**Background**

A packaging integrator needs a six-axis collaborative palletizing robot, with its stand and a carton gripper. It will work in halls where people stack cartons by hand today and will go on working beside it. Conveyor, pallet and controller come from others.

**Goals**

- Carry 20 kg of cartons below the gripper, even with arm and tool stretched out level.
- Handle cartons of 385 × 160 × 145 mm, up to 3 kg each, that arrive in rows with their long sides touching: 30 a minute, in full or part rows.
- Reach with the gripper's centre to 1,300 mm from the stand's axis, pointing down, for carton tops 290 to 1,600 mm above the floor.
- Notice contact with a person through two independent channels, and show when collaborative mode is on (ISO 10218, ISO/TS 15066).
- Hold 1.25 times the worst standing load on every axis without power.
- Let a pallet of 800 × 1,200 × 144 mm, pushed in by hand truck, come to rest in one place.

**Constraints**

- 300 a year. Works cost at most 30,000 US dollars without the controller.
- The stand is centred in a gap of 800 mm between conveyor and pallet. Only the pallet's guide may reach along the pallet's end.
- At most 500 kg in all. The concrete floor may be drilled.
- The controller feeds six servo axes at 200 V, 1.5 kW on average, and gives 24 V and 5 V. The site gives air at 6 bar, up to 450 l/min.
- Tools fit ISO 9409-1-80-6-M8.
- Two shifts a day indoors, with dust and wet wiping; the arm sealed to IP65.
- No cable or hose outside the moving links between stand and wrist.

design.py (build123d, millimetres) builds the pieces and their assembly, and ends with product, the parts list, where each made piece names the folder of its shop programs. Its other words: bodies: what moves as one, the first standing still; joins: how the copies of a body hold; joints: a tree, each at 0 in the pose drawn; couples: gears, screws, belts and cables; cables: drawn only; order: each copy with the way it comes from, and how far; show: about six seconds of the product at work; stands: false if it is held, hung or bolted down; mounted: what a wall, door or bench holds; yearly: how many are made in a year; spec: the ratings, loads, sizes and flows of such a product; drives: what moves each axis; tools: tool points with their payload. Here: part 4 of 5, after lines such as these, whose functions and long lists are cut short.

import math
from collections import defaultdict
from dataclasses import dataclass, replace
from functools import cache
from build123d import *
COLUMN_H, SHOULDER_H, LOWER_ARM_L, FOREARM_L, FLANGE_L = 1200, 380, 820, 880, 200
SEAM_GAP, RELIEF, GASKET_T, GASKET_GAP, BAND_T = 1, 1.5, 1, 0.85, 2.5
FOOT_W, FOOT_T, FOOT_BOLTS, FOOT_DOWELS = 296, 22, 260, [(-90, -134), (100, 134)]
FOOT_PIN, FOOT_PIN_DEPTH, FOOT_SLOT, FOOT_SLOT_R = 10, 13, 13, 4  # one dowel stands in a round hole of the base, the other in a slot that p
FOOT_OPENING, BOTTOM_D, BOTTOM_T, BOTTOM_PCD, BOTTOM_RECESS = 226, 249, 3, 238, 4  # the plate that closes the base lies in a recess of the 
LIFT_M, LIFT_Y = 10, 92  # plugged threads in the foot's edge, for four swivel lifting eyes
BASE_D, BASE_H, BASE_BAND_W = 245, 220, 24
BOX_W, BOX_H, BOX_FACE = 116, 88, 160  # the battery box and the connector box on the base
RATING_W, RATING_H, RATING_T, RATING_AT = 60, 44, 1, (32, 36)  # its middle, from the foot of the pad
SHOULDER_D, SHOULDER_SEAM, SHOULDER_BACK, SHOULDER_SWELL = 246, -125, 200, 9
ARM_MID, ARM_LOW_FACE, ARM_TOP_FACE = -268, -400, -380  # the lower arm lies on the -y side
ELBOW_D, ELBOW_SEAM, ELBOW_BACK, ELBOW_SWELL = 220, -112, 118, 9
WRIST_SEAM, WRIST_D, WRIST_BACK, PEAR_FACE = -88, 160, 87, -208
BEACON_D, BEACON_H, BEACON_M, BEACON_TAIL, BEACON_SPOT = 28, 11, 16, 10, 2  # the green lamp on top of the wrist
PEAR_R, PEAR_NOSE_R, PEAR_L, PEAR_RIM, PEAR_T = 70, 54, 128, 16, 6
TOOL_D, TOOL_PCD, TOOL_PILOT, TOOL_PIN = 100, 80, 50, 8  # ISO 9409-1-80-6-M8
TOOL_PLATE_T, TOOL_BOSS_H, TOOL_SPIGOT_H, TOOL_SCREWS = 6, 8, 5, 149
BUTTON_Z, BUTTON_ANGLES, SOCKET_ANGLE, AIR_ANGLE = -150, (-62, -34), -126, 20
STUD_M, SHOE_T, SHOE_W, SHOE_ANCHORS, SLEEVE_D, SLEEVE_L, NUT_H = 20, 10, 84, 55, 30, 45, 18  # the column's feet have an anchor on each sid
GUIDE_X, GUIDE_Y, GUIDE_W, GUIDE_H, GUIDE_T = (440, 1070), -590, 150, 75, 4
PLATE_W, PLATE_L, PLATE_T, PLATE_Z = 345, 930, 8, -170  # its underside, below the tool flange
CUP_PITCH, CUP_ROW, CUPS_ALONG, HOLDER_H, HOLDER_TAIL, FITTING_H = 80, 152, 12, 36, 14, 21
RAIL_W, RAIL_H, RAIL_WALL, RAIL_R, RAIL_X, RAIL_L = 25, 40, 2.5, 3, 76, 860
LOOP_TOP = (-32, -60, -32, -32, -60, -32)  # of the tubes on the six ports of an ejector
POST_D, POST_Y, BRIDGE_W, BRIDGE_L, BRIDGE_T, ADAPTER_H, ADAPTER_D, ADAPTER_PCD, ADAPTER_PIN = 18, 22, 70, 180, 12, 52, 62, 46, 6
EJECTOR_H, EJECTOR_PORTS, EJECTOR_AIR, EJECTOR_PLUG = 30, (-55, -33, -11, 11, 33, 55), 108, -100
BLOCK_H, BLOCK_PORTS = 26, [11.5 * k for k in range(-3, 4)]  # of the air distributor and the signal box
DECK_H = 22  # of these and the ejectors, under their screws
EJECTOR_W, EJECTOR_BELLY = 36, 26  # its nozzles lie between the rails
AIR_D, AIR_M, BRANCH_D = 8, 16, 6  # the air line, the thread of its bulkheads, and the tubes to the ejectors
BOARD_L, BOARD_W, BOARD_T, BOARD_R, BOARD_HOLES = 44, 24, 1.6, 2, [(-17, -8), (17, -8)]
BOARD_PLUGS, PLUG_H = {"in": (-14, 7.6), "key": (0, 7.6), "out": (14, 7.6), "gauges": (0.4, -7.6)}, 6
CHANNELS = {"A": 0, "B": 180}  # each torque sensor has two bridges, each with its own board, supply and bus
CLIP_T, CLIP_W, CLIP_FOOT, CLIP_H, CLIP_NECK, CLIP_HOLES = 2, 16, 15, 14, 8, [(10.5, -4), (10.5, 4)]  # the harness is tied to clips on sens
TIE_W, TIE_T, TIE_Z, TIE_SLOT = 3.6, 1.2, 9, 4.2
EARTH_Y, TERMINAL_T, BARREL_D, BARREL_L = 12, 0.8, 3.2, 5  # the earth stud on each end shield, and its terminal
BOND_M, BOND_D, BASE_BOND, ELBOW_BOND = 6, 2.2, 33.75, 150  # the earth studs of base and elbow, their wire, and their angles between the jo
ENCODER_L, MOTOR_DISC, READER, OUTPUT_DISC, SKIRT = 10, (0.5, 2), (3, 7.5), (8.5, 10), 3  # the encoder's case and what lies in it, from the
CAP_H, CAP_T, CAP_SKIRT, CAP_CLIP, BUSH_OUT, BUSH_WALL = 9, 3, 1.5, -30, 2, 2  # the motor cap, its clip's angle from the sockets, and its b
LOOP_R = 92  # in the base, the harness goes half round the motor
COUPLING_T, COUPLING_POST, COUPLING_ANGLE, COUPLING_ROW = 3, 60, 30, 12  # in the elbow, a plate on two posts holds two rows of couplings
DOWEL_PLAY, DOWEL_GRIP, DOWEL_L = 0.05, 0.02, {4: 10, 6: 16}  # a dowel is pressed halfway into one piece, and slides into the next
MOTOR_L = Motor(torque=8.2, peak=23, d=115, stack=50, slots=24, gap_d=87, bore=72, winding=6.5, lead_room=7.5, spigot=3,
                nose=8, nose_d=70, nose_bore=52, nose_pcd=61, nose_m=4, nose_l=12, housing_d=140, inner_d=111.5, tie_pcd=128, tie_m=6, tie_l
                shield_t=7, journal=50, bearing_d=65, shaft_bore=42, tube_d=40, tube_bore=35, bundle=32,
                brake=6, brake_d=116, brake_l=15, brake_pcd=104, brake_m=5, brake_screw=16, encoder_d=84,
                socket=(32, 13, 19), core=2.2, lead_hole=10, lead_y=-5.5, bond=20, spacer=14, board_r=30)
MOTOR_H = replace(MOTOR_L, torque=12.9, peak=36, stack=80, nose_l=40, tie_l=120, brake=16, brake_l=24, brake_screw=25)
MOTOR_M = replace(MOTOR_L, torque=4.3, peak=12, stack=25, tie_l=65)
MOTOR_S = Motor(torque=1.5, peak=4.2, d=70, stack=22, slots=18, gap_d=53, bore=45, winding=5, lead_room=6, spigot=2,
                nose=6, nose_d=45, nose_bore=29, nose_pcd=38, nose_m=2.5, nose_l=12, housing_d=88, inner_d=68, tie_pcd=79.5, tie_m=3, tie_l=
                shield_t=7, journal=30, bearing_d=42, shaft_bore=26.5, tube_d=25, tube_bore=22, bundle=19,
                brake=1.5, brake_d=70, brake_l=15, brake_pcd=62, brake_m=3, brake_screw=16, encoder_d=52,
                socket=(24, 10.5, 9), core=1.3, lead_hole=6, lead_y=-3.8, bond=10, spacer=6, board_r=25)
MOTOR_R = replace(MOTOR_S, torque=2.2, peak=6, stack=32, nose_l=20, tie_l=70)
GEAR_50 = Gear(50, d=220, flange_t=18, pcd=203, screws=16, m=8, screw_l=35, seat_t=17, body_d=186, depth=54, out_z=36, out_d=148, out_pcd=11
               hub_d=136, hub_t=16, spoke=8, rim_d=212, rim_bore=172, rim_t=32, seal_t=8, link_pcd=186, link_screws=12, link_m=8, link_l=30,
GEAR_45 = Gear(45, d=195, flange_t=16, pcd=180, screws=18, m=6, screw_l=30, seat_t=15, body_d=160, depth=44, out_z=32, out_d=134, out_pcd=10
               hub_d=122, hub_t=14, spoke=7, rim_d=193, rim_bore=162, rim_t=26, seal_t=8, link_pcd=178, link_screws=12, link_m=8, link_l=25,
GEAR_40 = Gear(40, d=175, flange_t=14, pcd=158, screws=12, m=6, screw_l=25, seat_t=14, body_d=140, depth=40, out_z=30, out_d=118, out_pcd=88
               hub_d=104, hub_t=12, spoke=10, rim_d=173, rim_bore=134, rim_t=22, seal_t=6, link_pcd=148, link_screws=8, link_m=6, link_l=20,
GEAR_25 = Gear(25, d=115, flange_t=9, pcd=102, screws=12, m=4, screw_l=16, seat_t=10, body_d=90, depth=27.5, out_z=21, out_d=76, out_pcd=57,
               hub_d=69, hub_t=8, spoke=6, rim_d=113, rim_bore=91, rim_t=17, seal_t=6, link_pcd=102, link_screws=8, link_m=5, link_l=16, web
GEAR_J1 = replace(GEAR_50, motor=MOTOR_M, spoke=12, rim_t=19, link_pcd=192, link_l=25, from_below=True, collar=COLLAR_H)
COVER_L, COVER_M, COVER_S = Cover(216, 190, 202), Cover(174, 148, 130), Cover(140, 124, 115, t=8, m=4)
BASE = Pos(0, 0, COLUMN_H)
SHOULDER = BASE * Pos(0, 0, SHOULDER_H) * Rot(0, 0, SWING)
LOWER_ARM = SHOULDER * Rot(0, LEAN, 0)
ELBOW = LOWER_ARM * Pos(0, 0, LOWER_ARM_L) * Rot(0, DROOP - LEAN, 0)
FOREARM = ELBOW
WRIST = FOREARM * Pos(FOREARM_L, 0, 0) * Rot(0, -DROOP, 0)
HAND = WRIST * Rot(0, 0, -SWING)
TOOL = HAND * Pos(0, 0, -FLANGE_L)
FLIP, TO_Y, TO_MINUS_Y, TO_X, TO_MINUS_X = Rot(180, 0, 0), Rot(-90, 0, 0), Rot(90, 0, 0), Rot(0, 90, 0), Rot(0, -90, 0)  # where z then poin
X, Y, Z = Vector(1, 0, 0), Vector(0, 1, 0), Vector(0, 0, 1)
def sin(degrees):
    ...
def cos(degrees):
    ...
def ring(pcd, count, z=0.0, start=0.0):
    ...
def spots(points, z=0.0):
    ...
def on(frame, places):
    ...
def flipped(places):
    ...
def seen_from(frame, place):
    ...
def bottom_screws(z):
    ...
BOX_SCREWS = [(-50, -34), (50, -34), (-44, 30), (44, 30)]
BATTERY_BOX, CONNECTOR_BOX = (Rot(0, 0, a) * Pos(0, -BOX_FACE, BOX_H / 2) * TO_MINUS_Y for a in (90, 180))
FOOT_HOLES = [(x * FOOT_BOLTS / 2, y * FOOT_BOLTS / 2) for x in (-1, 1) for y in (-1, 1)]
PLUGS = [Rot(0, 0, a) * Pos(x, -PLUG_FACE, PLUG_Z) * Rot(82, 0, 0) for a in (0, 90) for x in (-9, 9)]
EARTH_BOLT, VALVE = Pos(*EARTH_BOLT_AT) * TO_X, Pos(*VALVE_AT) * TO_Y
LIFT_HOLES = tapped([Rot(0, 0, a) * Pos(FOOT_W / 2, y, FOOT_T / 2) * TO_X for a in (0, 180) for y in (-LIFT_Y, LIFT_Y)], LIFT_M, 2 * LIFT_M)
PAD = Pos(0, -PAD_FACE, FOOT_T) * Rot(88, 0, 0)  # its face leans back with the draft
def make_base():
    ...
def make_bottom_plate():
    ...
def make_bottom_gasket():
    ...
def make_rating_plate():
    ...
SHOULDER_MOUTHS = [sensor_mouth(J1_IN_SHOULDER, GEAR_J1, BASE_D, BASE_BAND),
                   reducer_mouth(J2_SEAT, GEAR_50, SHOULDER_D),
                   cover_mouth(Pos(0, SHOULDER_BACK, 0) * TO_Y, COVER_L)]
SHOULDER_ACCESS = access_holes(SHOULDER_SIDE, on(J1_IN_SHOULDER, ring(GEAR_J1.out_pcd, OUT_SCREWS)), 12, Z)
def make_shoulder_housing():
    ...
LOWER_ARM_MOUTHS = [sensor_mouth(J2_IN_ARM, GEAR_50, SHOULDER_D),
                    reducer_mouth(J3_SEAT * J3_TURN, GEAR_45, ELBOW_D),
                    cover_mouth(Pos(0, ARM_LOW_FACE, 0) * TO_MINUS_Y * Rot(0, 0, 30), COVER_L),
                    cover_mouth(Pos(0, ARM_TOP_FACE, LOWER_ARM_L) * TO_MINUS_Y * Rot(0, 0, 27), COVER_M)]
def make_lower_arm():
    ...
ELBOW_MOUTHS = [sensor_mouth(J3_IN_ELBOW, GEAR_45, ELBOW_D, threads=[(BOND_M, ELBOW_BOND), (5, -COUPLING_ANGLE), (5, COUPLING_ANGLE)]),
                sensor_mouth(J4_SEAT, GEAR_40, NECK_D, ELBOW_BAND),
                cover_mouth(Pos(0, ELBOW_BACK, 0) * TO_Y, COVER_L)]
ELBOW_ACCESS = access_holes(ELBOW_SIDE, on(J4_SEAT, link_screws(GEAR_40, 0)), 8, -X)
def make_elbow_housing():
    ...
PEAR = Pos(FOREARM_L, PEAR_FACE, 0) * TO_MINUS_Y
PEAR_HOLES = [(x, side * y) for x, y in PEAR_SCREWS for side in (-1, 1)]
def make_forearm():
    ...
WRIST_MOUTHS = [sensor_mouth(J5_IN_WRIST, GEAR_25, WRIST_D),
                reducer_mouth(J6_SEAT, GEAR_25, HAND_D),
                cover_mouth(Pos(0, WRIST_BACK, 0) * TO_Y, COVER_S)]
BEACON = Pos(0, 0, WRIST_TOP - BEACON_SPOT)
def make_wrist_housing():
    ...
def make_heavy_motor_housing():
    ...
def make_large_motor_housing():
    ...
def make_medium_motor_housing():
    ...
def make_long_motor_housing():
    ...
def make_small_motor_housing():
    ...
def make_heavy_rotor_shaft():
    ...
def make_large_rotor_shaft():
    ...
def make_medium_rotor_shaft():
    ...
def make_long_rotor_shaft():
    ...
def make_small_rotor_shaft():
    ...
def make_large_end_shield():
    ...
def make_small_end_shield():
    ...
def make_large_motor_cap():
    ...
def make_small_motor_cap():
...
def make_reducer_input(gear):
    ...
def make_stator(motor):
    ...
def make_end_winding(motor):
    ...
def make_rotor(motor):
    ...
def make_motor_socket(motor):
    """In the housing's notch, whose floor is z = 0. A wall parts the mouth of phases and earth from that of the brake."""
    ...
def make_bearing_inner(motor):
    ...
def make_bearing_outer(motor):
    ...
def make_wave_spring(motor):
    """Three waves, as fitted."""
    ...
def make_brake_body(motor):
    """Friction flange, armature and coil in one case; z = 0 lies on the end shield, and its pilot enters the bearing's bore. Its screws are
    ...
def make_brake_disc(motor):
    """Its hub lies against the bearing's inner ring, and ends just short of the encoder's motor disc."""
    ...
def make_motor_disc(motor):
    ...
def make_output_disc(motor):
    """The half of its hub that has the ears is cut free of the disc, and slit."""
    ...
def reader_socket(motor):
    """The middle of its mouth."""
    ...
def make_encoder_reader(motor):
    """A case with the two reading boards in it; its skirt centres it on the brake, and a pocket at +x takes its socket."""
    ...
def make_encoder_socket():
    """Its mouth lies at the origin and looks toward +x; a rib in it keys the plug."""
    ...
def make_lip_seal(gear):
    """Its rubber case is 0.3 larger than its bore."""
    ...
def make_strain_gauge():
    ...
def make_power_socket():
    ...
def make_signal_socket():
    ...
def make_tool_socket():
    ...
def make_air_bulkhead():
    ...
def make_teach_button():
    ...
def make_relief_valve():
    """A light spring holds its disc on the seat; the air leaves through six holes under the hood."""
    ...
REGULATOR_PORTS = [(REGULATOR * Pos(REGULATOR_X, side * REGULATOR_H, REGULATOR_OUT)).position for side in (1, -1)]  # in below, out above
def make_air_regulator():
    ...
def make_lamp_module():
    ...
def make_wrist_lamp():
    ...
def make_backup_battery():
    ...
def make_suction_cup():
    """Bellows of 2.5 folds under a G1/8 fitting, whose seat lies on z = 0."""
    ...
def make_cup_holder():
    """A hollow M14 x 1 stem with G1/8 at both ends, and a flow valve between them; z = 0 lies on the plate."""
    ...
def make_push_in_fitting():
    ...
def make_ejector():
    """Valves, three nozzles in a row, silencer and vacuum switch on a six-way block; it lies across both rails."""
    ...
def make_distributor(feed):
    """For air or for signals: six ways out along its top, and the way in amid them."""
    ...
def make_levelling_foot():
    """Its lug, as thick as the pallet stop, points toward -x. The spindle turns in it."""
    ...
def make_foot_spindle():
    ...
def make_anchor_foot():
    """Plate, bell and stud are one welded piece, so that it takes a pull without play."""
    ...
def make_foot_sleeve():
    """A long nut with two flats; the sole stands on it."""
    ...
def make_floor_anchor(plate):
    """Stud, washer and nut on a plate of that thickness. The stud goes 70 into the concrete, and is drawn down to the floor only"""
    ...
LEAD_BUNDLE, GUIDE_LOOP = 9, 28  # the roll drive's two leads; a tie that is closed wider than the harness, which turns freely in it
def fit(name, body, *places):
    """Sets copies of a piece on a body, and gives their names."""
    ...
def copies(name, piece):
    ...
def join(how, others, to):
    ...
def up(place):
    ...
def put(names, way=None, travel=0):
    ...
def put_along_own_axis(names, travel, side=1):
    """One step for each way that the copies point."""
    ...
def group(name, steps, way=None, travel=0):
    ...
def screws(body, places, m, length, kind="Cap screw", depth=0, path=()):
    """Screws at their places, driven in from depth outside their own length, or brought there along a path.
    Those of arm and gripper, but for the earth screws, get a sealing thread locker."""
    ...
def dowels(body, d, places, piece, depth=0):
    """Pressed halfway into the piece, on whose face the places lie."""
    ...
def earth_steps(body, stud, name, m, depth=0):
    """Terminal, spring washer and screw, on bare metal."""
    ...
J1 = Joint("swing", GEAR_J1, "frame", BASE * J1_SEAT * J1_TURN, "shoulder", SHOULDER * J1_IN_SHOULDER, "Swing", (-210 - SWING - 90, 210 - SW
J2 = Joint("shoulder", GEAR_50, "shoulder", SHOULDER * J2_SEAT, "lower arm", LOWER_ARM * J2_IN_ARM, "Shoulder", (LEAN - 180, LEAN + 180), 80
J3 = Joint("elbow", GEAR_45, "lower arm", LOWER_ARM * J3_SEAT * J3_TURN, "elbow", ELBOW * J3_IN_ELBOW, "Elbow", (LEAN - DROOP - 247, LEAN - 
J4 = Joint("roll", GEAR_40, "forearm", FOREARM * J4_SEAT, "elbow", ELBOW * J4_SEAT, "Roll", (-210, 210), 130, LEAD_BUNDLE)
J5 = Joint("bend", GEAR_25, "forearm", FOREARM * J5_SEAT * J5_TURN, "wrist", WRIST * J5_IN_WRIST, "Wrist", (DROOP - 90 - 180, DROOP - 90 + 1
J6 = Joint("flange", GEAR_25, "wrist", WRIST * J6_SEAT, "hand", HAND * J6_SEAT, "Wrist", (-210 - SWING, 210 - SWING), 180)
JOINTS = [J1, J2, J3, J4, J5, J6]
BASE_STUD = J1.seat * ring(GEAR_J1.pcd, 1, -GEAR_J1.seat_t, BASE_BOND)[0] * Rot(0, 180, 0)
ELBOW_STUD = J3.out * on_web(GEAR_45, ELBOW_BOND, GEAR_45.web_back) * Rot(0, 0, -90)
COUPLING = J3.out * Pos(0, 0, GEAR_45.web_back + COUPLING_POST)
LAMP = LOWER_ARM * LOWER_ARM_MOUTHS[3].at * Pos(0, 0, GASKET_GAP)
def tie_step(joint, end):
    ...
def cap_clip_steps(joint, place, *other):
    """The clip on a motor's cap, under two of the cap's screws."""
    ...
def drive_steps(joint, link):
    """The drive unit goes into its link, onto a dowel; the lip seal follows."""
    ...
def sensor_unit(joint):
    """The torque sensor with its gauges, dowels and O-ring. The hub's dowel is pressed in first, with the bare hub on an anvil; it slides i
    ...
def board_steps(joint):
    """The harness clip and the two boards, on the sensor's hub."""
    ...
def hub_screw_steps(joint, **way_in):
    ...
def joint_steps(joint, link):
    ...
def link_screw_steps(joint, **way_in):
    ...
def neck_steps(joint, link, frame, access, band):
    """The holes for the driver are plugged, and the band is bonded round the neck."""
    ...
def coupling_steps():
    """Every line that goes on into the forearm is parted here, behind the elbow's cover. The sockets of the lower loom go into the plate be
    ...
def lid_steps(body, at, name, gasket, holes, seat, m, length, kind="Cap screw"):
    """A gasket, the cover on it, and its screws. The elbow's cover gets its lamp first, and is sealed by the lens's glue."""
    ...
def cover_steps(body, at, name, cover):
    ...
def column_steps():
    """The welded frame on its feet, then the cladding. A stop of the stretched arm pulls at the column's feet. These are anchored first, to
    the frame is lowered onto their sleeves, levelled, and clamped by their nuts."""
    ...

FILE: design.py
def base_steps():
    """The lower loom's first loop lies wholly inside the base, which a flush plate closes. If an air line splits, the relief valve vents the arm."""
    base, plate = fit("Base", "frame", BASE), BASE * PAD * Pos(*RATING_AT)
    steps = put(base) + earth_steps("frame", BASE_STUD, "Bonding", BOND_M, BASE_H) + drive_steps(J1, base)
    steps += cap_clip_steps(J1, Rot(0, 0, CAP_CLIP) * Pos(0, 0, CAP_H), "Harness arm", J1.cap * Rot(0, 0, CAP_CLIP) * ARM_TIE) + tie_step(J1, "cap")
    steps += screws("frame", on(BASE, PLUGS), 6, 8, "Set screw") + screws("frame", [BASE * p * Pos(0, 0, -1) for p in LIFT_HOLES.places], LIFT_M, LIFT_M, "Set screw")
    steps += screws("frame", [BASE * EARTH_BOLT], 6, 12, "Hexagon bolt", 10) + put(fit("Relief valve", "frame", BASE * VALVE), up(VALVE), 20)
    steps += put(join("glue", fit("Rating plate", "frame", plate), base), up(plate), 10)
    for name, box, t, length in (("Battery plate", BATTERY_BOX, BOX_PLATE_T, 10), ("Connector plate", CONNECTOR_BOX, 2 * BOX_PLATE_T, 14)):
        lid, way = BASE * box * Pos(0, 0, GASKET_GAP), up(box)
        plate, face = fit(name, "frame", lid), lid * Pos(0, 0, t)
        if box is BATTERY_BOX:
            fitted = put(join("glue", fit("Backup battery", "frame", lid), plate), -way, 20)
        else:
            fitted = put([n for piece, at in (("Power socket", POWER_AT), ("Signal socket", SIGNAL_AT), ("Air bulkhead", AIR_AT)) for n in fit(piece, "frame", face * Pos(*at))], way, 25)
        steps += put(fit("Box gasket", "frame", BASE * box), way, 20) + group(name.lower(), put(plate) + fitted, way, 30)
        steps += screws("frame", on(face, spots(BOX_SCREWS)), 4, length)
    steps += lid_steps("frame", BASE * FLIP * Pos(0, 0, -BOTTOM_RECESS), "Bottom plate", "Bottom gasket", bottom_screws(0), BOTTOM_T - 0.09, 3, 10, "Countersunk screw")
    steps = group("base", steps, Z, 40) + put(fit("Foot washer", "frame", *on(BASE, spots(FOOT_HOLES, FOOT_T))), Z, 20)
    return steps + screws("frame", on(BASE, spots(FOOT_HOLES, FOOT_T + 3)), 16, 50)


def arm_steps():
    """The links go on one by one; lower arm and forearm get their drives on the bench. Screws inside a neck come in through the cover's opening."""
    shoulder, aside = fit("Shoulder housing", "shoulder", SHOULDER), (SHOULDER_BACK + 80) * Plane(SHOULDER).y_dir
    steps = put(shoulder) + group("swing sensor", sensor_unit(J1) + board_steps(J1), -Z, 50) + link_screw_steps(J1, depth=10)
    past_seat = [GEAR_J1.hub_t * Z, 0.4 * aside.normalized(), GEAR_J1.hub_t * Z, 2.1 * aside.normalized(), 86 * Z, aside]
    steps = group("shoulder", steps, Z, 60) + hub_screw_steps(J1, path=past_seat) + neck_steps(J1, shoulder, SHOULDER, SHOULDER_ACCESS, "Base band")
    steps += joint_steps(J2, shoulder)

    lower_arm = fit("Lower arm", "lower arm", LOWER_ARM)
    steps += group("lower arm", put(lower_arm) + joint_steps(J3, lower_arm), up(J2.out), 60) + link_screw_steps(J2, depth=SHOULDER_SEAM - ARM_LOW_FACE)

    elbow = fit("Elbow housing", "elbow", ELBOW)
    steps += put(elbow, up(J3.out), 60) + link_screw_steps(J3, depth=ELBOW_BACK - ELBOW_SEAM) + earth_steps("elbow", ELBOW_STUD, "Bonding", BOND_M, ELBOW_BACK - ELBOW_SEAM)

    forearm = fit("Forearm", "forearm", FOREARM)
    steps += group("forearm", put(forearm) + joint_steps(J4, forearm) + joint_steps(J5, forearm), -up(J4.out), 60)
    steps += link_screw_steps(J4, path=[120 * up(J4.out), aside]) + neck_steps(J4, elbow, ELBOW, ELBOW_ACCESS, "Elbow band")

    wrist = fit("Wrist housing", "wrist", WRIST)
    steps += put(wrist, up(J5.out), 40) + link_screw_steps(J5, depth=WRIST_BACK - WRIST_SEAM) + joint_steps(J6, wrist)
    steps += put(fit("Wrist lamp", "wrist", WRIST * BEACON), Z, 20)
    housing = fit("Flange housing", "hand", J6.out)
    steps += group("flange housing", put(housing) + dowels("hand", GEAR_25.dowel, on(J6.out, ring(TOOL_SCREWS, 1, HAND_END)), housing), -Z, 40)
    steps += link_screw_steps(J6, depth=HAND_END - HAND_WEB)
    for name, angles in (("Teach button", BUTTON_ANGLES), ("Tool socket", [SOCKET_ANGLE]), ("Air bulkhead", [AIR_ANGLE])):
        steps += put_along_own_axis(fit(name, "hand", *(J6.out * HAND_SIDE[a] for a in angles)), 30)
    for joint, end in (*((j, "sensor") for j in JOINTS), (J3, "cap"), (J5, "cap")):  # with the harness drawn in, and every axis at mid-travel
        steps += tie_step(joint, end)
    steps += coupling_steps()
    flange, seal = fit("Tool flange", "hand", J6.out), fit("Flange seal", "hand", J6.out * Pos(0, 0, TOOL_RING_Z))
    steps += group("tool flange", put(flange) + put(seal, Z, 10), -Z, 20)
    steps += screws("hand", on(J6.out, ring(TOOL_SCREWS, 8, HAND_END + TOOL_PLATE_T, 22.5)), 5, 16)

    for body, link, mouth, name, cover in (("shoulder", SHOULDER, SHOULDER_MOUTHS[2], "Large cover", COVER_L), ("lower arm", LOWER_ARM, LOWER_ARM_MOUTHS[2], "Large cover", COVER_L),
                                           ("lower arm", LOWER_ARM, LOWER_ARM_MOUTHS[3], "Elbow cover", COVER_M), ("elbow", ELBOW, ELBOW_MOUTHS[2], "Large cover", COVER_L),
                                           ("wrist", WRIST, WRIST_MOUTHS[2], "Wrist cover", COVER_S)):
        steps += cover_steps(body, link * mouth.at, name, cover)
    steps += lid_steps("forearm", FOREARM * PEAR, "Forearm cover", "Forearm cover gasket", spots(PEAR_HOLES), PEAR_T, 4, 14)
    return steps + put(join("press", fit("Tool dowel", "hand", TOOL * Pos(TOOL_PCD / 2, 0, -8)), flange), -Z, 20)


def gripper_steps():
    def below(places):
        return on(TOOL, flipped(places))

    hub = fit("Gripper adapter", "hand", TOOL)
    adapter = group("adapter", put(hub) + dowels("hand", ADAPTER_PIN, below(ring(ADAPTER_PCD, 2, -ADAPTER_H)), hub), -Z, 20)
    adapter += screws("hand", below(ring(TOOL_PCD, 6, -ADAPTER_FLANGE_T, 30)), 8, 20, depth=ADAPTER_H)
    steps = put(fit("Gripper plate", "hand", TOOL * Pos(0, 0, PLATE_Z)))
    steps += put(fit("Gripper rail", "hand", *(TOOL * Rot(0, 0, a) * Pos(RAIL_X, 0, RAIL_TOP - RAIL_H / 2) for a in (0, 180))), Z, 20)
    steps += put(fit("Ejector", "hand", *on(TOOL, spots([(0, y) for y in ZONES], RAIL_TOP))), Z, EJECTOR_BELLY + 10)
    steps += put(fit("Air distributor", "hand", TOOL * AIR_BLOCK) + fit("Signal box", "hand", TOOL * IO_BOX), Z, 30)
    steps += screws("hand", on(TOOL, spots(RAIL_SCREWS, RAIL_TOP + DECK_H)), 5, 70)
    steps += put(fit("Cup holder", "hand", *on(TOOL, spots(CUPS, PLATE_TOP))), Z, 20)
    steps += put(fit("Push-in fitting", "hand", *on(TOOL, spots(CUPS, PLATE_TOP + HOLDER_H))), Z, 15)
    steps += put(fit("Suction cup", "hand", *on(TOOL, spots(CUPS, PLATE_TOP - HOLDER_TAIL))), -Z, 15)
    steps += put(fit("Gripper post", "hand", *on(TOOL, spots(POSTS, POST_LOW))), Z, RAIL_H + 10) + screws("hand", below(spots(POSTS, PLATE_Z)), 8, 25)
    steps += put(fit("Gripper bridge", "hand", TOOL * Pos(0, 0, BRIDGE_LOW)), Z, 20) + screws("hand", on(TOOL, spots(POSTS, -ADAPTER_H)), 8, 25)
    return adapter + group("gripper", steps, -Z, 40) + screws("hand", below(ring(ADAPTER_PCD, 4, BRIDGE_LOW, 45)), 8, 25, depth=BRIDGE_LOW - PLATE_Z)


ORDER = column_steps() + base_steps() + arm_steps() + gripper_steps()

# ================================================================ cables
def station(body, frame, at, heading, across=None):
    """A place on a cable's way: its z is the heading, and its x and y carry the lanes of the harness."""
    heading = Vector(heading).normalized()
    across = None if across is None else across - heading * across.dot(heading)
    return body, frame * Location(Plane(at, x_dir=across, z_dir=heading))


def stations(body, frame, rows, across=None):
    return [station(body, frame, *row, across) for row in rows]


def lane(run, u, v):
    return [(body, place * Pos(u, v, 0)) for body, place in run]


def backward(run):
    return [(body, place * FLIP) for body, place in reversed(run)]


def cable(d, colour, *runs):
    return {"d": d, "finish": colour, "through": [[body, place.position, up(place)] for run in runs for body, place in run]}


def arch(body, frame, a, b, top):
    """Rises from a along the frame's z, bends over at top, and drops into b."""
    a, b = Vector(a), Vector(b)
    span = Vector(b.X - a.X, b.Y - a.Y)
    r, way = min(span.length / 2, top - max(a.Z, b.Z)), span.normalized()
    left, right = Vector(a.X, a.Y, top), Vector(b.X, b.Y, top)
    rows = [(a, Z), (left - Z * r, Z), (left + way * r, way), (right - way * r, way), (right - Z * r, -Z), (b, -Z)]
    kept = [row for row, before in zip(rows, [None, *rows]) if not before or (row[0] - before[0]).length > 1]
    return stations(body, frame, kept)

def plug_at(joint, channel, plug):
    return (board_place(joint.gear, channel) * Pos(*BOARD_PLUGS[plug], BOARD_T + PLUG_H)).position


def from_board(joint, channel, plug):
    return [station(joint.driven, joint.out, plug_at(joint, channel, plug), Z)]


def bore_to_board(joint, channel, plug, in_bore):
    """Out of the joint's bore, in the lane of the station in_bore, and over into a plug of its board."""
    end, start = plug_at(joint, channel, plug), seen_from(joint.out, in_bore[1]).position
    start = Vector(start.X, start.Y, end.Z)
    return arch(joint.driven, joint.out, start, end, end.Z + (end - start).length / 2)


def into_motor(joint, heading, r=24):
    """A quarter turn from the heading into the motor's socket."""
    motor = joint.gear.motor
    socket = Vector(motor.inner_d / 2 + motor.socket[2], 0, motor.housing_l - motor.socket[1] / 2)
    return stations(joint.holder, joint.rear, [(socket + (X - heading) * r, heading), (socket, -X)])


def into_reader(joint, heading, r=12):
    motor = joint.gear.motor
    socket = reader_socket(motor) + Z * motor.brake_back
    return stations(joint.holder, joint.rear, [(socket + (X - heading) * r, heading), (socket, -X)])


def tie_spot(joint):
    """Radius and height of the bundle's middle at the clip behind the motor."""
    motor = joint.gear.motor
    return motor.cap_r + CLIP_HOLES[0][0] + joint.tied / 2, motor.cap_back + CLIP_T - TIE_Z + 0.5


def behind(joint):
    """Along the motor, through the guide loop on its cap, and back over that into the bore."""
    r, z = tie_spot(joint)
    bend = min(3 * AIR_D, r / 2)
    rows = [((r + bend, 0, z - bend), -X), ((r, 0, z), Z), ((r - bend, 0, z + bend), -X), ((bend, 0, z + bend), -X), ((0, 0, z), -Z)]
    return stations(joint.holder, joint.rear * Rot(0, 0, CAP_CLIP), rows, Y)


def circling(body, frame, rows, sense=1):
    """Round the frame's z through (radius, angle, height); the lanes' x points outward."""
    return [station(body, frame * Rot(0, 0, a), (r, 0, z), sense * Y, X) for r, a, z in rows]


def roll_loop(r, z, side):
    """Out of the roll drive's bore, once round behind its cap, and down to the tie there."""
    frame, back, (tie_r, tie_z) = J4.rear * Rot(0, 0, CAP_CLIP), MOTOR_R.cap_back, tie_spot(J4)
    loop = circling("forearm", frame, [(r, a, back + z + (330 - a) / 30) for a in (55, 150, 240, 330)])
    return stations("forearm", frame, [((28, 0, back + z + 10), X)]) + loop + stations("forearm", frame, [((tie_r, side, tie_z), -Z)])


def unit_leads(joint):
    """From the motor's socket: three phases in to the winding; through the end shield a pair to the brake, the earth to its stud, and the thermistor's pair to the encoder."""
    motor, d = joint.gear.motor, joint.gear.motor.core
    winding, inner, x, r = motor.housing_l - motor.lead_room, motor.inner_d / 2 + 0.2, motor.lead_x, 3 * d + 0.1
    low, brake, barrel, y = motor.housing_l - 0.2, motor.back + motor.brake_l / 2, motor.back + BARREL_D / 2, EARTH_Y - terminal_length(3) - r
    ways = [(d, "black rubber", [((inner, side * (d + 1), winding + r / 2), -X), ((inner - r * sin(60), side * (d + 1), winding), (-cos(60), 0, -sin(60)))]) for side in (-1, 0, 1)]
    for at, colour in ((y - d / 2 - 2, "red rubber"), (y - d / 2 - 0.7, "blue rubber")):
        bend = x - math.sqrt(motor.brake_d ** 2 / 4 - at * at)
        ways.append((1.2, colour, [((x, at, low), Z), ((x, at, brake - bend), Z), ((x - bend, at, brake), -X)]))
    ways.append((d, "green and yellow rubber", [((x, y, low), Z), ((x, y, barrel - r), Z), ((x, y + r, barrel), Y)]))
    ways.append((1, "white rubber", [((x - d / 2 - 0.8, y, z), Z) for z in (low, motor.brake_back - SKIRT)]))
    return [cable(size, colour, stations(joint.holder, joint.rear, rows)) for size, colour, rows in ways]


def into_terminal(body, stud):
    return [station(body, stud, (0, -terminal_length(BOND_M), BARREL_D / 2), Y)]


def inside_socket(at, tail):
    return [("frame", BASE * CONNECTOR_BOX * Pos(*at, GASKET_GAP + 2 * BOX_PLATE_T - tail) * FLIP)]


def to_hand_wall(angle, tail):
    way, r = Vector(cos(angle), sin(angle)), HAND_SEAT_R - tail
    return stations("hand", HAND, [(way * 40 + Z * BUTTON_Z, way), (way * r + Z * BUTTON_Z, way)])


# The harness's way through each link. It follows each axis through its bore, so that it only twists, and is made of screened, jacketed torsion leads in a greased
# sleeve. Its free length between two ties keeps each axis's twist to 360 degrees a metre: the swing has a loop round its motor, the flange axis one in the wrist, and
# the roll drive's own leads one behind its cap. In lower arm and forearm it is only guided. Roll and bend share a metre, and reach 400 with both at their ends
LOOP_TIE = BASE.inverse() * J1.cap * Rot(0, 0, CAP_CLIP) * ARM_TIE * Pos(-MOTOR_M.bundle / 2, 0, TIE_Z)
LOOP_OUT, LOOP_LOW, LOOP_BEND = Rot(0, 0, 332), 20.3, 24  # where it passes under the cap, how high, and its bend into the bore
IN_BASE = ([station("frame", BASE, LOOP_TIE.position, up(LOOP_TIE), LOOP_TIE.position - Z * LOOP_TIE.position.Z)]
           + circling("frame", BASE, [(LOOP_R, 210, 48), (LOOP_R, 292, 27)])
           + stations("frame", BASE * LOOP_OUT, [((43, 0, LOOP_LOW), -X), ((LOOP_BEND, 0, LOOP_LOW), -X), ((0, 0, LOOP_LOW + LOOP_BEND), Z)], Y))
IN_SHOULDER = stations("shoulder", SHOULDER, [((0, 0, -121), Z), ((0, 32, -89), Y), ((0, 136, -100), Y), ((0, 186, -50), Z), ((0, 136, 0), -Y)], X)
IN_LOWER_ARM = stations("lower arm", LOWER_ARM, [((0, -190, 0), -Y), ((-18, ARM_MID, 80), (-0.4, 0, 1)), ((-77, ARM_MID, 207), (-0.3, 0, 1)), ((-103, ARM_MID, 430), Z),
                                                 ((-65, -280, 630), (0.35, -0.05, 1))], X) + behind(J3)
IN_ELBOW = stations("elbow", ELBOW, [((0, -98, 0), Y)], X)
IN_NECK = stations("elbow", ELBOW, [((124, 0, 0), X)], -Z)
IN_FOREARM = stations("forearm", FOREARM, [((316, 0, 0), X), ((400, -12, 0), (1, -0.25, 0)), ((560, -73, 0), (1, -0.55, 0)), ((700, -148, 0), (1, -0.55, 0))], -Z) + behind(J5)
IN_WRIST = [station("wrist", WRIST, *row) for row in (
    ((0, -84, 0), Y, -Z), ((0, -54, 30), Z, Y), ((34, -54, 66), X, Y), ((70, -18, 70), Y, -X), ((70, 20, 72), Y, -X), ((34, 56, 76), -X, -Y), ((-34, 56, 82), -X, -Y),
    ((-62, 28, 88), -Y, X), ((-32, 0, 92), X, Y), ((0, 0, 60), -Z, Y))]
IN_HAND = stations("hand", HAND, [((0, 0, -106), -Z)], Y)
TO_ELBOW, TO_WRIST = IN_BASE + IN_SHOULDER + IN_LOWER_ARM + IN_ELBOW, IN_NECK + IN_FOREARM + IN_WRIST
# Each line's diameter over its jacket, and its lane: radius and angle about the air tube. Those that reach the forearm fill a circle of 18.6, in bores of 22.
LINES = {"air": (AIR_D, 0, 0), "bus A": (3.2, 5.7, 15), "flange": (5.2, 6.7, 55), "flange encoder": (3.5, 5.8, 97), "bend": (5.2, 6.7, 139), "bend encoder": (3.5, 5.8, 181),
         "bus B": (3.2, 5.7, 216), "roll encoder": (3.5, 5.8, 252), "roll": (5.2, 6.7, 293), "tool": (4, 6.1, 337), "wrist lamp": (2.5, 7.9, 200),
         "shoulder": (7.5, 10.8, 2), "elbow": (7.5, 11.2, 170), "shoulder encoder": (3.5, 9.8, 33), "elbow encoder": (3.5, 11.1, 135), "elbow lamp": (2.5, 7.9, 232), "earth": (BOND_D, 8.4, 319)}
LINES.update({"swing": LINES["shoulder"], "swing encoder": LINES["shoulder encoder"]})  # these end in the base


def harness():
    def along(name, run):
        _, r, angle = LINES[name]
        return lane(run, r * cos(angle), r * sin(angle))

    def power(k):
        return inside_socket((POWER_AT[0] + 8 * cos(60 * k), POWER_AT[1] + 8 * sin(60 * k)), 12)

    def signal(k):
        return inside_socket((SIGNAL_AT[0] + 7 * cos(360 / 11 * k), SIGNAL_AT[1] + 7 * sin(360 / 11 * k)), 12)

    def line(name, colour, *runs):
        return [cable(LINES[name][0], colour, *runs)]

    def coupled(name, colour, socket, *onward):
        """From the base to its coupling in the elbow."""
        kind, x, y = COUPLINGS.get(name, (None, *COUPLING_AIR))
        low, high = (-kind.tail, kind.top) if kind else (COUPLING_T - 16, COUPLING_T + 20)
        arrive, leave = stations("elbow", COUPLING, [((x, y, low), Z)]), stations("elbow", COUPLING, [((x, y, high), Z), ((x + 28, y, high + 28 - x / 2), X)])
        return line(name, colour, socket, along(name, TO_ELBOW), arrive) + line(name, colour, leave, along(name, onward[0]), *onward[1:])

    def via(body, frame, *rows):
        return stations(body, frame, rows)

    orange, green, to_roll, roll_back = "orange rubber", "green rubber", IN_NECK + IN_FOREARM[:1], MOTOR_R.cap_back
    motors = [
        *line("swing", orange, power(2), into_motor(J1, Y)[1:]),
        *line("shoulder", orange, power(4), along("shoulder", IN_BASE + IN_SHOULDER[:1]), via("shoulder", SHOULDER, ((55, 36, -78), (1, 0.6, 0.9))), into_motor(J2, -Y, 26)),
        *line("elbow", orange, power(0), along("elbow", IN_BASE + IN_SHOULDER + IN_LOWER_ARM[:4]), via("lower arm", LOWER_ARM, ((-45, -262, 630), (0.6, 0, 1))), into_motor(J3, Y)[1:]),
        *coupled("roll", orange, power(5), to_roll, roll_loop(60, 18, -1.8), via("forearm", J4.rear, ((43, -32, roll_back - 21), (0.5, -0.9, -1))), into_motor(J4, Y, 17)),
        *coupled("bend", orange, power(3), IN_NECK + IN_FOREARM[:4], via("forearm", FOREARM, ((795, -176, -32), (1, -0.2, 0))), into_motor(J5, Y)[1:]),
        *coupled("flange", orange, power(1), IN_NECK + IN_FOREARM + IN_WRIST[:1], via("wrist", WRIST, ((30, -57, 0), (1, 0.3, 0))), into_motor(J6, Y, 19))]
    encoders = [
        *line("swing encoder", green, signal(5), into_reader(J1, -Y)[1:]),
        *line("shoulder encoder", green, signal(4), along("shoulder encoder", IN_BASE + IN_SHOULDER[:1]), via("shoulder", SHOULDER, ((45, 70, -80), (1, 1, 0.7))), into_reader(J2, -Y, 24)),
        *line("elbow encoder", green, signal(3), along("elbow encoder", IN_BASE + IN_SHOULDER + IN_LOWER_ARM[:4]), via("lower arm", LOWER_ARM, ((-30, -292, 670), (0.6, -0.2, 1))), into_reader(J3, Y)[1:]),
        *coupled("roll encoder", green, signal(2), to_roll, roll_loop(58, 13, 2.6), via("forearm", J4.rear, ((43, -22, roll_back - 27), -Z), ((49.5, -11, roll_back - 40), (0.6, 1, 0))), into_reader(J4, Z)),
        *coupled("bend encoder", green, signal(1), IN_NECK + IN_FOREARM[:4], via("forearm", FOREARM, ((790, -184, -24), (1, -0.25, -0.3))), into_reader(J5, Z)),
        *coupled("flange encoder", green, signal(0), IN_NECK + IN_FOREARM + IN_WRIST[:1], via("wrist", WRIST, ((30, -55, 22), (1, 0.3, 0.5))), into_reader(J6, Y, 14))]
    well = COVER_M.t - LAMP_WELL + LAMP_LED_T / 2
    lamps = [*line("elbow lamp", "white rubber", signal(9), along("elbow lamp", IN_BASE + IN_SHOULDER + IN_LOWER_ARM[:4]),
                   via("lower arm", LOWER_ARM, ((-45, -296, 670), (0.6, -0.3, 1)), ((14, -326, 752), (1, -0.4, 0.5))),
                   via("lower arm", LAMP * LAMP_TURN, ((48, 0, well - 24), Z), ((48, 0, well - 10), Z), ((58, 0, well), X), ((LAMP_R - LAMP_WELL_W / 2 + 0.5, 0, well), X))),
             *coupled("wrist lamp", "white rubber", signal(10), IN_NECK + IN_FOREARM + IN_WRIST[:2],
                      via("wrist", WRIST, ((0, -16, BEACON.position.Z - BEACON_TAIL - 14), Y), (BEACON.position - Z * BEACON_TAIL, Z)))]

    chains = []
    for k, (channel, side) in enumerate(zip(CHANNELS, (1, -1))):
        name = "bus " + channel

        def to_board(joint, run, plug="in"):
            return bore_to_board(joint, channel, plug, along(name, run)[0])

        chains += [cable(LINES[name][0], "violet rubber", *runs) for runs in (
            (signal(6 + k), along(name, IN_BASE), to_board(J1, IN_SHOULDER)),
            (from_board(J1, channel, "out"), via("shoulder", SHOULDER, ((-32 * side, 26, -96), (0.3 * side, 1, 0))), along(name, IN_SHOULDER[2:]), to_board(J2, IN_LOWER_ARM)),
            (from_board(J2, channel, "out"), along(name, IN_LOWER_ARM[1:]), to_board(J3, IN_ELBOW)),
            (from_board(J3, channel, "out"), via("elbow", ELBOW, ((50, -52, -24 * side), X), ((102, 25 * side - 20, -16 * side), (1 - 0.9 * side, 1, 0))), backward(from_board(J4, channel, "in"))),
            (backward(to_board(J4, IN_NECK, "out")), along(name, IN_FOREARM), to_board(J5, IN_WRIST)),
            (from_board(J5, channel, "out"), via("wrist", WRIST, ((14 * side, -60, 13 - 31 * side), Z)), along(name, IN_WRIST[2 - (side > 0):]), to_board(J6, IN_HAND)))]
    gauges = [cable(1, "white rubber", arch(j.driven, j.out, (at * Pos(0, 0, 0.6)).position, plug_at(j, channel, "gauges"), plug_at(j, channel, "gauges").Z + 5))
              for j in JOINTS for channel in CHANNELS for at in gauge_places(j.gear, channel)]
    # On the last two boards, the spare bus plugs hold the 120 ohm terminators.
    buttons = [cable(1, colour, lane(from_board(J6, channel, "key"), side / 8, 0), lane(to_hand_wall(angle, 20)[1:], side, 0))
               for channel, angle in zip(CHANNELS, BUTTON_ANGLES) for side, colour in ((-5, "white rubber"), (5, "black rubber"))]
    battery = [cable(1.5, colour, lane(stations("frame", BASE, [((BOX_FACE - 16, 0, BOX_H / 2), -X), ((100, 45, 40), (-0.3, 1, 0)), ((20, 118, 30), (-1, 0.3, 0))], Z), 2 * side, 0),
                     backward(inside_socket((SIGNAL_AT[0] + side, SIGNAL_AT[1]), 12))) for side, colour in ((1, "red rubber"), (-1, "black rubber"))]
    earth_pole = inside_socket(POWER_AT, 12)
    bonds = [cable(BOND_D, "green and yellow rubber", lane(earth_pole, -1.2, 0), via("frame", BASE, ((4, 110, 108), (-0.3, 0, 1)), ((-14, 106, 151), (-0.5, 0, 1))), into_terminal("frame", BASE_STUD)),
             cable(BOND_D, "green and yellow rubber", lane(earth_pole, 1.2, 0), along("earth", TO_ELBOW), via("elbow", ELBOW, ((-28, -64, -16), (-cos(30), 0, -sin(30)))), into_terminal("elbow", ELBOW_STUD))]
    tool = coupled("tool", "grey rubber", signal(8), TO_WRIST + IN_HAND, to_hand_wall(SOCKET_ANGLE, 12))
    air = coupled("air", "blue plastic", inside_socket(AIR_AT, 16), TO_WRIST + IN_HAND, to_hand_wall(AIR_ANGLE, 16))
    return [*motors, *encoders, *lamps, *chains, *gauges, *buttons, *battery, *bonds, *tool, *air, *(lead for j in JOINTS for lead in unit_leads(j))]


def supply_lines():
    """From the sockets on the base, down the back of the column to the floor. The regulator parts the air line."""
    lines = []
    for d, colour, at, height, y in ((16, "black rubber", POWER_AT, 30, 340), (12, "black rubber", SIGNAL_AT, 24, 312), (AIR_D, "blue plastic", AIR_AT, 20, 330)):
        socket = BASE * CONNECTOR_BOX * Pos(*at, GASKET_GAP + 2 * BOX_PLATE_T + height)
        x = socket.position.X
        run = [("frame", socket), *stations("frame", Pos(), [((x, y, COLUMN_H - 90), -Z)])]
        if at == AIR_AT:
            inlet, outlet = REGULATOR_PORTS
            lines.append(cable(d, colour, run, stations("frame", Pos(), [(outlet, -Z)])))
            x, run = inlet.X, stations("frame", Pos(), [(inlet, -Z)])
        lines.append(cable(d, colour, run, stations("frame", Pos(), [((x, y, 100), -Z), ((x, y + 90, d / 2), Y)])))
    return lines


def gripper_lines():
    """A tube from each cup to its zone's ejector; air and signals from the wrist to the distributors, and on to each ejector."""
    fitting, port, outlet = PLATE_TOP + HOLDER_H + FITTING_H, RAIL_TOP + EJECTOR_H, RAIL_TOP + BLOCK_H
    cups = [(-CUP_ROW, 1), (0, -1), (-CUP_ROW, -1), (CUP_ROW, 1), (0, 1), (CUP_ROW, -1)]  # in the order of the ejector's ports
    lines = [cable(8, "black rubber", arch("hand", TOOL, (x, y + side * CUP_PITCH / 2, fitting), (at, y, port), LOOP_TOP[k]))
             for y in ZONES for k, ((x, side), at) in enumerate(zip(cups, EJECTOR_PORTS))]
    for main, d, box, inlet, angle, height in ((AIR_D, BRANCH_D, AIR_BLOCK, EJECTOR_AIR, AIR_ANGLE, 20), (4.5, 4.5, IO_BOX, EJECTOR_PLUG, SOCKET_ANGLE, 18)):
        ports = [(box * Pos(0, y, BLOCK_H)).position for y in BLOCK_PORTS]
        feed = ports.pop(len(ports) // 2)
        for k, (at, y) in enumerate(zip(ports, ZONES)):
            top = outlet + 32 + 8 * (k % 3)
            run = arch("hand", TOOL, at, (inlet, y, port), top)
            if at.Y * y < 0:  # round the posts
                run[1:-1] = stations("hand", TOOL, [((inlet, along * y / abs(y), top), Y * y) for along in sorted({-45, 45, max(45, abs(y) - 45)})])
            lines.append(cable(d, "black rubber", run))
        way, high = Vector(cos(angle), sin(angle)), Z * (FLANGE_L + BUTTON_Z)
        start = way * (HAND_SEAT_R + height) + high
        lines.append(cable(main, "black rubber", stations("hand", TOOL, [(start, way), (start + way * 40 - Z * 40, -Z), (feed + Z * 50, -Z), (feed, -Z)])))
    return lines


if __name__ == "__main__":
    assembly = Compound(children=[
        *copies("Base", make_base()),  # Base
        *copies("Shoulder housing", make_shoulder_housing()),  # Shoulder housing
        *copies("Lower arm", make_lower_arm()),  # Lower arm
        *copies("Elbow housing", make_elbow_housing()),  # Elbow housing
        *copies("Forearm", make_forearm()),  # Forearm
        *copies("Wrist housing", make_wrist_housing()),  # Wrist housing
        *copies("Forearm cover", make_forearm_cover()),  # Forearm cover
        *copies("Large cover", make_large_cover()),  # Large cover
        *copies("Elbow cover", make_elbow_cover()),  # Elbow cover
        *copies("Wrist cover", make_wrist_cover()),  # Wrist cover
        *copies("Flange housing", make_flange_housing()),  # Flange housing
        *copies("Battery plate", make_battery_plate()),  # Battery plate
        *copies("Connector plate", make_connector_plate()),  # Connector plate
        *copies("Bottom plate", make_bottom_plate()),  # Bottom plate
        *copies("Lamp lens", make_lamp_lens()),  # Lamp lens
        *copies("Rating plate", make_rating_plate()),  # Rating plate
        *copies("Coupling plate", make_coupling_plate()),  # Coupling plate
        *copies("Heavy motor housing", make_heavy_motor_housing()),  # Heavy motor housing
        *copies("Large motor housing", make_large_motor_housing()),  # Large motor housing
        *copies("Medium motor housing", make_medium_motor_housing()),  # Medium motor housing
        *copies("Long motor housing", make_long_motor_housing()),  # Long motor housing
        *copies("Small motor housing", make_small_motor_housing()),  # Small motor housing
        *copies("Large end shield", make_large_end_shield()),  # Large end shield
        *copies("Small end shield", make_small_end_shield()),  # Small end shield
        *copies("Large motor cap", make_large_motor_cap()),  # Large motor cap
        *copies("Small motor cap", make_small_motor_cap()),  # Small motor cap
        *copies("Large harness bush", make_large_harness_bush()),  # Large harness bush
        *copies("Small harness bush", make_small_harness_bush()),  # Small harness bush
        *copies("Gripper adapter", make_gripper_adapter()),  # Gripper adapter
        *copies("Gripper bridge", make_gripper_bridge()),  # Gripper bridge
        *copies("Gripper post", make_gripper_post()),  # Gripper post
        *copies("Gripper plate", make_gripper_plate()),  # Gripper plate
        *copies("Gripper rail", make_gripper_rail()),  # Gripper rail
        *copies("Swing cable tube", make_swing_cable_tube()),  # Swing cable tube
        *copies("Shoulder cable tube", make_shoulder_cable_tube()),  # Shoulder cable tube
        *copies("Elbow cable tube", make_elbow_cable_tube()),  # Elbow cable tube
        *copies("Roll cable tube", make_roll_cable_tube()),  # Roll cable tube
        *copies("Wrist cable tube", make_wrist_cable_tube()),  # Wrist cable tube
        *copies("Heavy rotor shaft", make_heavy_rotor_shaft()),  # Heavy rotor shaft
        *copies("Large rotor shaft", make_large_rotor_shaft()),  # Large rotor shaft
        *copies("Medium rotor shaft", make_medium_rotor_shaft()),  # Medium rotor shaft
        *copies("Long rotor shaft", make_long_rotor_shaft()),  # Long rotor shaft
        *copies("Small rotor shaft", make_small_rotor_shaft()),  # Small rotor shaft
        *copies("Swing torque sensor", make_swing_torque_sensor()),  # Swing torque sensor
        *copies("Torque sensor 50", make_torque_sensor_50()),  # Torque sensor 50
        *copies("Torque sensor 45", make_torque_sensor_45()),  # Torque sensor 45
        *copies("Torque sensor 40", make_torque_sensor_40()),  # Torque sensor 40
        *copies("Torque sensor 25", make_torque_sensor_25()),  # Torque sensor 25
        *copies("Sensor board", make_sensor_board()),  # Sensor board
        *copies("Large cover gasket", make_large_cover_gasket()),  # Large cover gasket
        *copies("Elbow cover gasket", make_elbow_cover_gasket()),  # Elbow cover gasket
        *copies("Wrist cover gasket", make_wrist_cover_gasket()),  # Wrist cover gasket
        *copies("Forearm cover gasket", make_forearm_cover_gasket()),  # Forearm cover gasket
        *copies("Box gasket", make_box_gasket()),  # Box gasket
        *copies("Bottom gasket", make_bottom_gasket()),  # Bottom gasket
        *copies("Column seam strip", make_column_seam_strip()),  # Column seam strip
        *copies("Cap seam strip", make_cap_seam_strip()),  # Cap seam strip
        *copies("Foot seam gasket", make_foot_seam_gasket()),  # Foot seam gasket
        *copies("Base band", make_base_band()),  # Base band
        *copies("Elbow band", make_elbow_band()),  # Elbow band
        *copies("Tool flange", make_tool_flange()),  # Tool flange
        *copies("Harness clip", make_harness_clip()),  # Harness clip
        *copies("Harness arm", make_harness_arm()),  # Harness arm
        *copies("Column core", make_column_core()),  # Column core
        *copies("Column top", make_column_top()),  # Column top
        *copies("Column sole", make_column_sole()),  # Column sole
        *copies("Column keel", make_column_keel()),  # Column keel
        *copies("Column bulkhead", make_column_bulkhead()),  # Column bulkhead
        *copies("Column cap", make_column_cap()),  # Column cap
        *copies("Foot rib", make_foot_rib()),  # Foot rib
        *copies("Front foot cover", make_front_foot_cover()),  # Front foot cover
        *copies("Rear foot cover", make_rear_foot_cover()),  # Rear foot cover
        *copies("Guide beam", make_guide_beam()),  # Guide beam
        *copies("Beam end cap", make_beam_end_cap()),  # Beam end cap
        *copies("Beam end boss", make_beam_end_boss()),  # Beam end boss
        *copies("Beam lug", make_beam_lug()),  # Beam lug
        *copies("Foot socket", make_foot_socket()),  # Foot socket
        *copies("Pallet stop", make_pallet_stop()),  # Pallet stop
        *copies("Pallet side guide", make_pallet_side_guide()),  # Pallet side guide
        *copies("Upper right skin", make_upper_right_skin()),  # Upper right skin
        *copies("Upper left skin", make_upper_left_skin()),  # Upper left skin
        *copies("Lower right skin", make_lower_right_skin()),  # Lower right skin
        *copies("Lower left skin", make_lower_left_skin()),  # Lower left skin
        *copies("Reducer housing 50", make_reducer_housing(GEAR_50)),  # Reducer housing 50
        *copies("Reducer output 50", make_reducer_output(GEAR_50)),  # Reducer output 50
        *copies("Eccentric shaft 50", make_reducer_input(GEAR_50)),  # Eccentric shaft 50
        *copies("Lip seal 50", make_lip_seal(GEAR_50)),  # Lip seal 50
        *copies("Rim seal 50", make_rim_seal(GEAR_50)),  # Rim seal 50
        *copies("Reducer housing 45", make_reducer_housing(GEAR_45)),  # Reducer housing 45
        *copies("Reducer output 45", make_reducer_output(GEAR_45)),  # Reducer output 45
        *copies("Wave generator 45", make_reducer_input(GEAR_45)),  # Wave generator 45
        *copies("Lip seal 45", make_lip_seal(GEAR_45)),  # Lip seal 45
        *copies("Rim seal 45", make_rim_seal(GEAR_45)),  # Rim seal 45
        *copies("Reducer housing 40", make_reducer_housing(GEAR_40)),  # Reducer housing 40
        *copies("Reducer output 40", make_reducer_output(GEAR_40)),  # Reducer output 40
        *copies("Wave generator 40", make_reducer_input(GEAR_40)),  # Wave generator 40
        *copies("Lip seal 40", make_lip_seal(GEAR_40)),  # Lip seal 40
        *copies("Rim seal 40", make_rim_seal(GEAR_40)),  # Rim seal 40
        *copies("Reducer housing 25", make_reducer_housing(GEAR_25)),  # Reducer housing 25
        *copies("Reducer output 25", make_reducer_output(GEAR_25)),  # Reducer output 25
        *copies("Wave generator 25", make_reducer_input(GEAR_25)),  # Wave generator 25
        *copies("Lip seal 25", make_lip_seal(GEAR_25)),  # Lip seal 25
        *copies("Rim seal 25", make_rim_seal(GEAR_25)),  # Rim seal 25
        *copies("Flange seal", make_flange_seal()),  # Flange seal
        *copies("Dowel 4x10", make_dowel(4, DOWEL_L[4])),  # Dowel 4x10
        *copies("Dowel 6x16", make_dowel(6, DOWEL_L[6])),  # Dowel 6x16
        *copies("Heavy stator", make_stator(MOTOR_H)),  # Heavy stator
        *copies("Heavy end winding", make_end_winding(MOTOR_H)),  # Heavy end winding
        *copies("Heavy rotor", make_rotor(MOTOR_H)),  # Heavy rotor
        *copies("Large stator", make_stator(MOTOR_L)),  # Large stator
        *copies("Large end winding", make_end_winding(MOTOR_L)),  # Large end winding
        *copies("Large rotor", make_rotor(MOTOR_L)),  # Large rotor
        *copies("Medium stator", make_stator(MOTOR_M)),  # Medium stator
        *copies("Medium end winding", make_end_winding(MOTOR_M)),  # Medium end winding
        *copies("Medium rotor", make_rotor(MOTOR_M)),  # Medium rotor
        *copies("Long stator", make_stator(MOTOR_R)),  # Long stator
        *copies("Long end winding", make_end_winding(MOTOR_R)),  # Long end winding
        *copies("Long rotor", make_rotor(MOTOR_R)),  # Long rotor
        *copies("Small stator", make_stator(MOTOR_S)),  # Small stator
        *copies("Small end winding", make_end_winding(MOTOR_S)),  # Small end winding
        *copies("Small rotor", make_rotor(MOTOR_S)),  # Small rotor
        *copies("Heavy brake body", make_brake_body(MOTOR_H)),  # Heavy brake body
        *copies("Heavy brake disc", make_brake_disc(MOTOR_H)),  # Heavy brake disc
        *copies("Large brake body", make_brake_body(MOTOR_L)),  # Large brake body
        *copies("Large brake disc", make_brake_disc(MOTOR_L)),  # Large brake disc
        *copies("Large encoder reader", make_encoder_reader(MOTOR_L)),  # Large encoder reader
        *copies("Large encoder motor disc", make_motor_disc(MOTOR_L)),  # Large encoder motor disc

        *copies("Large encoder output disc", make_output_disc(MOTOR_L)),  # Large encoder output disc
        *copies("Large wave spring", make_wave_spring(MOTOR_L)),  # Large wave spring
        *copies("Large motor socket", make_motor_socket(MOTOR_L)),  # Large motor socket
        *copies("Large lead bush", make_lead_bush(MOTOR_L)),  # Large lead bush
        *copies("Large cable tie", make_cable_tie(MOTOR_L.bundle)),  # Large cable tie
        *copies("Small brake body", make_brake_body(MOTOR_S)),  # Small brake body
        *copies("Small brake disc", make_brake_disc(MOTOR_S)),  # Small brake disc
        *copies("Small encoder reader", make_encoder_reader(MOTOR_S)),  # Small encoder reader
        *copies("Small encoder motor disc", make_motor_disc(MOTOR_S)),  # Small encoder motor disc
        *copies("Small encoder output disc", make_output_disc(MOTOR_S)),  # Small encoder output disc
        *copies("Small wave spring", make_wave_spring(MOTOR_S)),  # Small wave spring
        *copies("Small motor socket", make_motor_socket(MOTOR_S)),  # Small motor socket
        *copies("Small lead bush", make_lead_bush(MOTOR_S)),  # Small lead bush
        *copies("Small cable tie", make_cable_tie(MOTOR_S.bundle)),  # Small cable tie
        *copies("Lead tie", make_cable_tie(LEAD_BUNDLE)),  # Lead tie
        *copies("Guide loop", make_cable_tie(GUIDE_LOOP)),  # Guide loop
        *copies("Encoder socket", make_encoder_socket()),  # Encoder socket
        *copies("Large bearing inner ring", make_bearing_inner(MOTOR_L)),  # Large bearing inner ring
        *copies("Small bearing inner ring", make_bearing_inner(MOTOR_S)),  # Small bearing inner ring
        *copies("Large bearing outer ring", make_bearing_outer(MOTOR_L)),  # Large bearing outer ring
        *copies("Small bearing outer ring", make_bearing_outer(MOTOR_S)),  # Small bearing outer ring
        *copies("Strain gauge", make_strain_gauge()),  # Strain gauge
        *copies("Earth terminal", make_earth_terminal(3)),  # Earth terminal
        *copies("Bonding terminal", make_earth_terminal(BOND_M)),  # Bonding terminal
        *copies("Motor coupling socket", make_coupling_socket(MOTOR_COUPLING)),  # Motor coupling socket
        *copies("Motor coupling nut", make_coupling_nut(MOTOR_COUPLING)),  # Motor coupling nut
        *copies("Motor coupling plug", make_coupling_plug(MOTOR_COUPLING)),  # Motor coupling plug
        *copies("Signal coupling socket", make_coupling_socket(SIGNAL_COUPLING)),  # Signal coupling socket
        *copies("Signal coupling nut", make_coupling_nut(SIGNAL_COUPLING)),  # Signal coupling nut
        *copies("Signal coupling plug", make_coupling_plug(SIGNAL_COUPLING)),  # Signal coupling plug
        *copies("Supply coupling socket", make_coupling_socket(SUPPLY_COUPLING)),  # Supply coupling socket
        *copies("Supply coupling plug", make_coupling_plug(SUPPLY_COUPLING)),  # Supply coupling plug
        *copies("Coupling post", make_coupling_post()),  # Coupling post
        *copies("Long spacer", make_spacer(MOTOR_L.spacer)),  # Long spacer
        *copies("Short spacer", make_spacer(MOTOR_S.spacer)),  # Short spacer
        *copies("Backup battery", make_backup_battery()),  # Backup battery
        *copies("Power socket", make_power_socket()),  # Power socket
        *copies("Signal socket", make_signal_socket()),  # Signal socket
        *copies("Tool socket", make_tool_socket()),  # Tool socket
        *copies("Air bulkhead", make_air_bulkhead()),  # Air bulkhead
        *copies("Teach button", make_teach_button()),  # Teach button
        *copies("Relief valve", make_relief_valve()),  # Relief valve
        *copies("Air regulator", make_air_regulator()),  # Air regulator
        *copies("Lamp module", make_lamp_module()),  # Lamp module
        *copies("Wrist lamp", make_wrist_lamp()),  # Wrist lamp
        *copies("Suction cup", make_suction_cup()),  # Suction cup
        *copies("Cup holder", make_cup_holder()),  # Cup holder
        *copies("Push-in fitting", make_push_in_fitting()),  # Push-in fitting
        *copies("Ejector", make_ejector()),  # Ejector
        *copies("Air distributor", make_distributor(AIR_D)),  # Air distributor
        *copies("Signal box", make_distributor(BRANCH_D)),  # Signal box
        *copies("Levelling foot", make_levelling_foot()),  # Levelling foot
        *copies("Foot spindle", make_foot_spindle()),  # Foot spindle
        *copies("Floor anchor", make_floor_anchor(GUIDE_T)),  # Floor anchor
        *copies("Anchor foot", make_anchor_foot()),  # Anchor foot
        *copies("Foot sleeve", make_foot_sleeve()),  # Foot sleeve
        *copies("Column anchor", make_floor_anchor(SHOE_T)),  # Column anchor
        *copies("Foot nut", make_foot_nut()),  # Foot nut
        *copies("Lock nut", make_lock_nut()),  # Lock nut
        *copies("Foot washer", make_foot_washer()),  # Foot washer
        *copies("Earth washer", make_earth_washer(3)),  # Earth washer
        *copies("Bonding washer", make_earth_washer(BOND_M)),  # Bonding washer
        *copies("Foot dowel", make_dowel(FOOT_PIN, 24)),  # Foot dowel
        *copies("Tool dowel", make_dowel(TOOL_PIN, 16)),  # Tool dowel
        *copies("Button screw M4x10", make_button_screw(4, 10)),  # Button screw M4x10
        *copies("Cap screw M2.5x6", make_cap_screw(2.5, 6)),  # Cap screw M2.5x6
        *copies("Cap screw M2.5x8", make_cap_screw(2.5, 8)),  # Cap screw M2.5x8
        *copies("Cap screw M2.5x12", make_cap_screw(2.5, 12)),  # Cap screw M2.5x12
        *copies("Cap screw M2.5x14", make_cap_screw(2.5, 14)),  # Cap screw M2.5x14
        *copies("Cap screw M2.5x16", make_cap_screw(2.5, 16)),  # Cap screw M2.5x16
        *copies("Cap screw M2.5x20", make_cap_screw(2.5, 20)),  # Cap screw M2.5x20
        *copies("Cap screw M3x6", make_cap_screw(3, 6)),  # Cap screw M3x6
        *copies("Cap screw M3x10", make_cap_screw(3, 10)),  # Cap screw M3x10
        *copies("Cap screw M3x16", make_cap_screw(3, 16)),  # Cap screw M3x16
        *copies("Cap screw M3x60", make_cap_screw(3, 60)),  # Cap screw M3x60
        *copies("Cap screw M3x70", make_cap_screw(3, 70)),  # Cap screw M3x70
        *copies("Cap screw M4x10", make_cap_screw(4, 10)),  # Cap screw M4x10
        *copies("Cap screw M4x12", make_cap_screw(4, 12)),  # Cap screw M4x12
        *copies("Cap screw M4x14", make_cap_screw(4, 14)),  # Cap screw M4x14
        *copies("Cap screw M4x16", make_cap_screw(4, 16)),  # Cap screw M4x16
        *copies("Cap screw M4x40", make_cap_screw(4, 40)),  # Cap screw M4x40
        *copies("Cap screw M5x16", make_cap_screw(5, 16)),  # Cap screw M5x16
        *copies("Cap screw M5x25", make_cap_screw(5, 25)),  # Cap screw M5x25
        *copies("Cap screw M5x70", make_cap_screw(5, 70)),  # Cap screw M5x70
        *copies("Cap screw M6x12", make_cap_screw(6, 12)),  # Cap screw M6x12
        *copies("Cap screw M6x20", make_cap_screw(6, 20)),  # Cap screw M6x20
        *copies("Cap screw M6x25", make_cap_screw(6, 25)),  # Cap screw M6x25
        *copies("Cap screw M6x30", make_cap_screw(6, 30)),  # Cap screw M6x30
        *copies("Cap screw M6x65", make_cap_screw(6, 65)),  # Cap screw M6x65
        *copies("Cap screw M6x90", make_cap_screw(6, 90)),  # Cap screw M6x90
        *copies("Cap screw M6x120", make_cap_screw(6, 120)),  # Cap screw M6x120
        *copies("Cap screw M8x20", make_cap_screw(8, 20)),  # Cap screw M8x20
        *copies("Cap screw M8x25", make_cap_screw(8, 25)),  # Cap screw M8x25
        *copies("Cap screw M8x30", make_cap_screw(8, 30)),  # Cap screw M8x30
        *copies("Cap screw M8x35", make_cap_screw(8, 35)),  # Cap screw M8x35
        *copies("Cap screw M10x30", make_cap_screw(10, 30)),  # Cap screw M10x30
        *copies("Cap screw M16x50", make_cap_screw(16, 50)),  # Cap screw M16x50
        *copies("Countersunk screw M3x10", make_countersunk_screw(3, 10)),  # Countersunk screw M3x10
        *copies("Hexagon bolt M6x12", make_hexagon_bolt(6, 12)),  # Hexagon bolt M6x12
        *copies("Set screw M3x4", make_set_screw(3, 4)),  # Set screw M3x4
        *copies("Set screw M6x8", make_set_screw(6, 8)),  # Set screw M6x8
        *copies("Set screw M8x8", make_set_screw(8, 8)),  # Set screw M8x8
        *copies("Set screw M10x10", make_set_screw(10, 10)),  # Set screw M10x10
        *copies("Set screw M12x8", make_set_screw(12, 8)),  # Set screw M12x8
    ])

product = {
    "name": "Six-axis collaborative palletizing robot arm on a column, with a vacuum gripper",
    "yearly": 300,
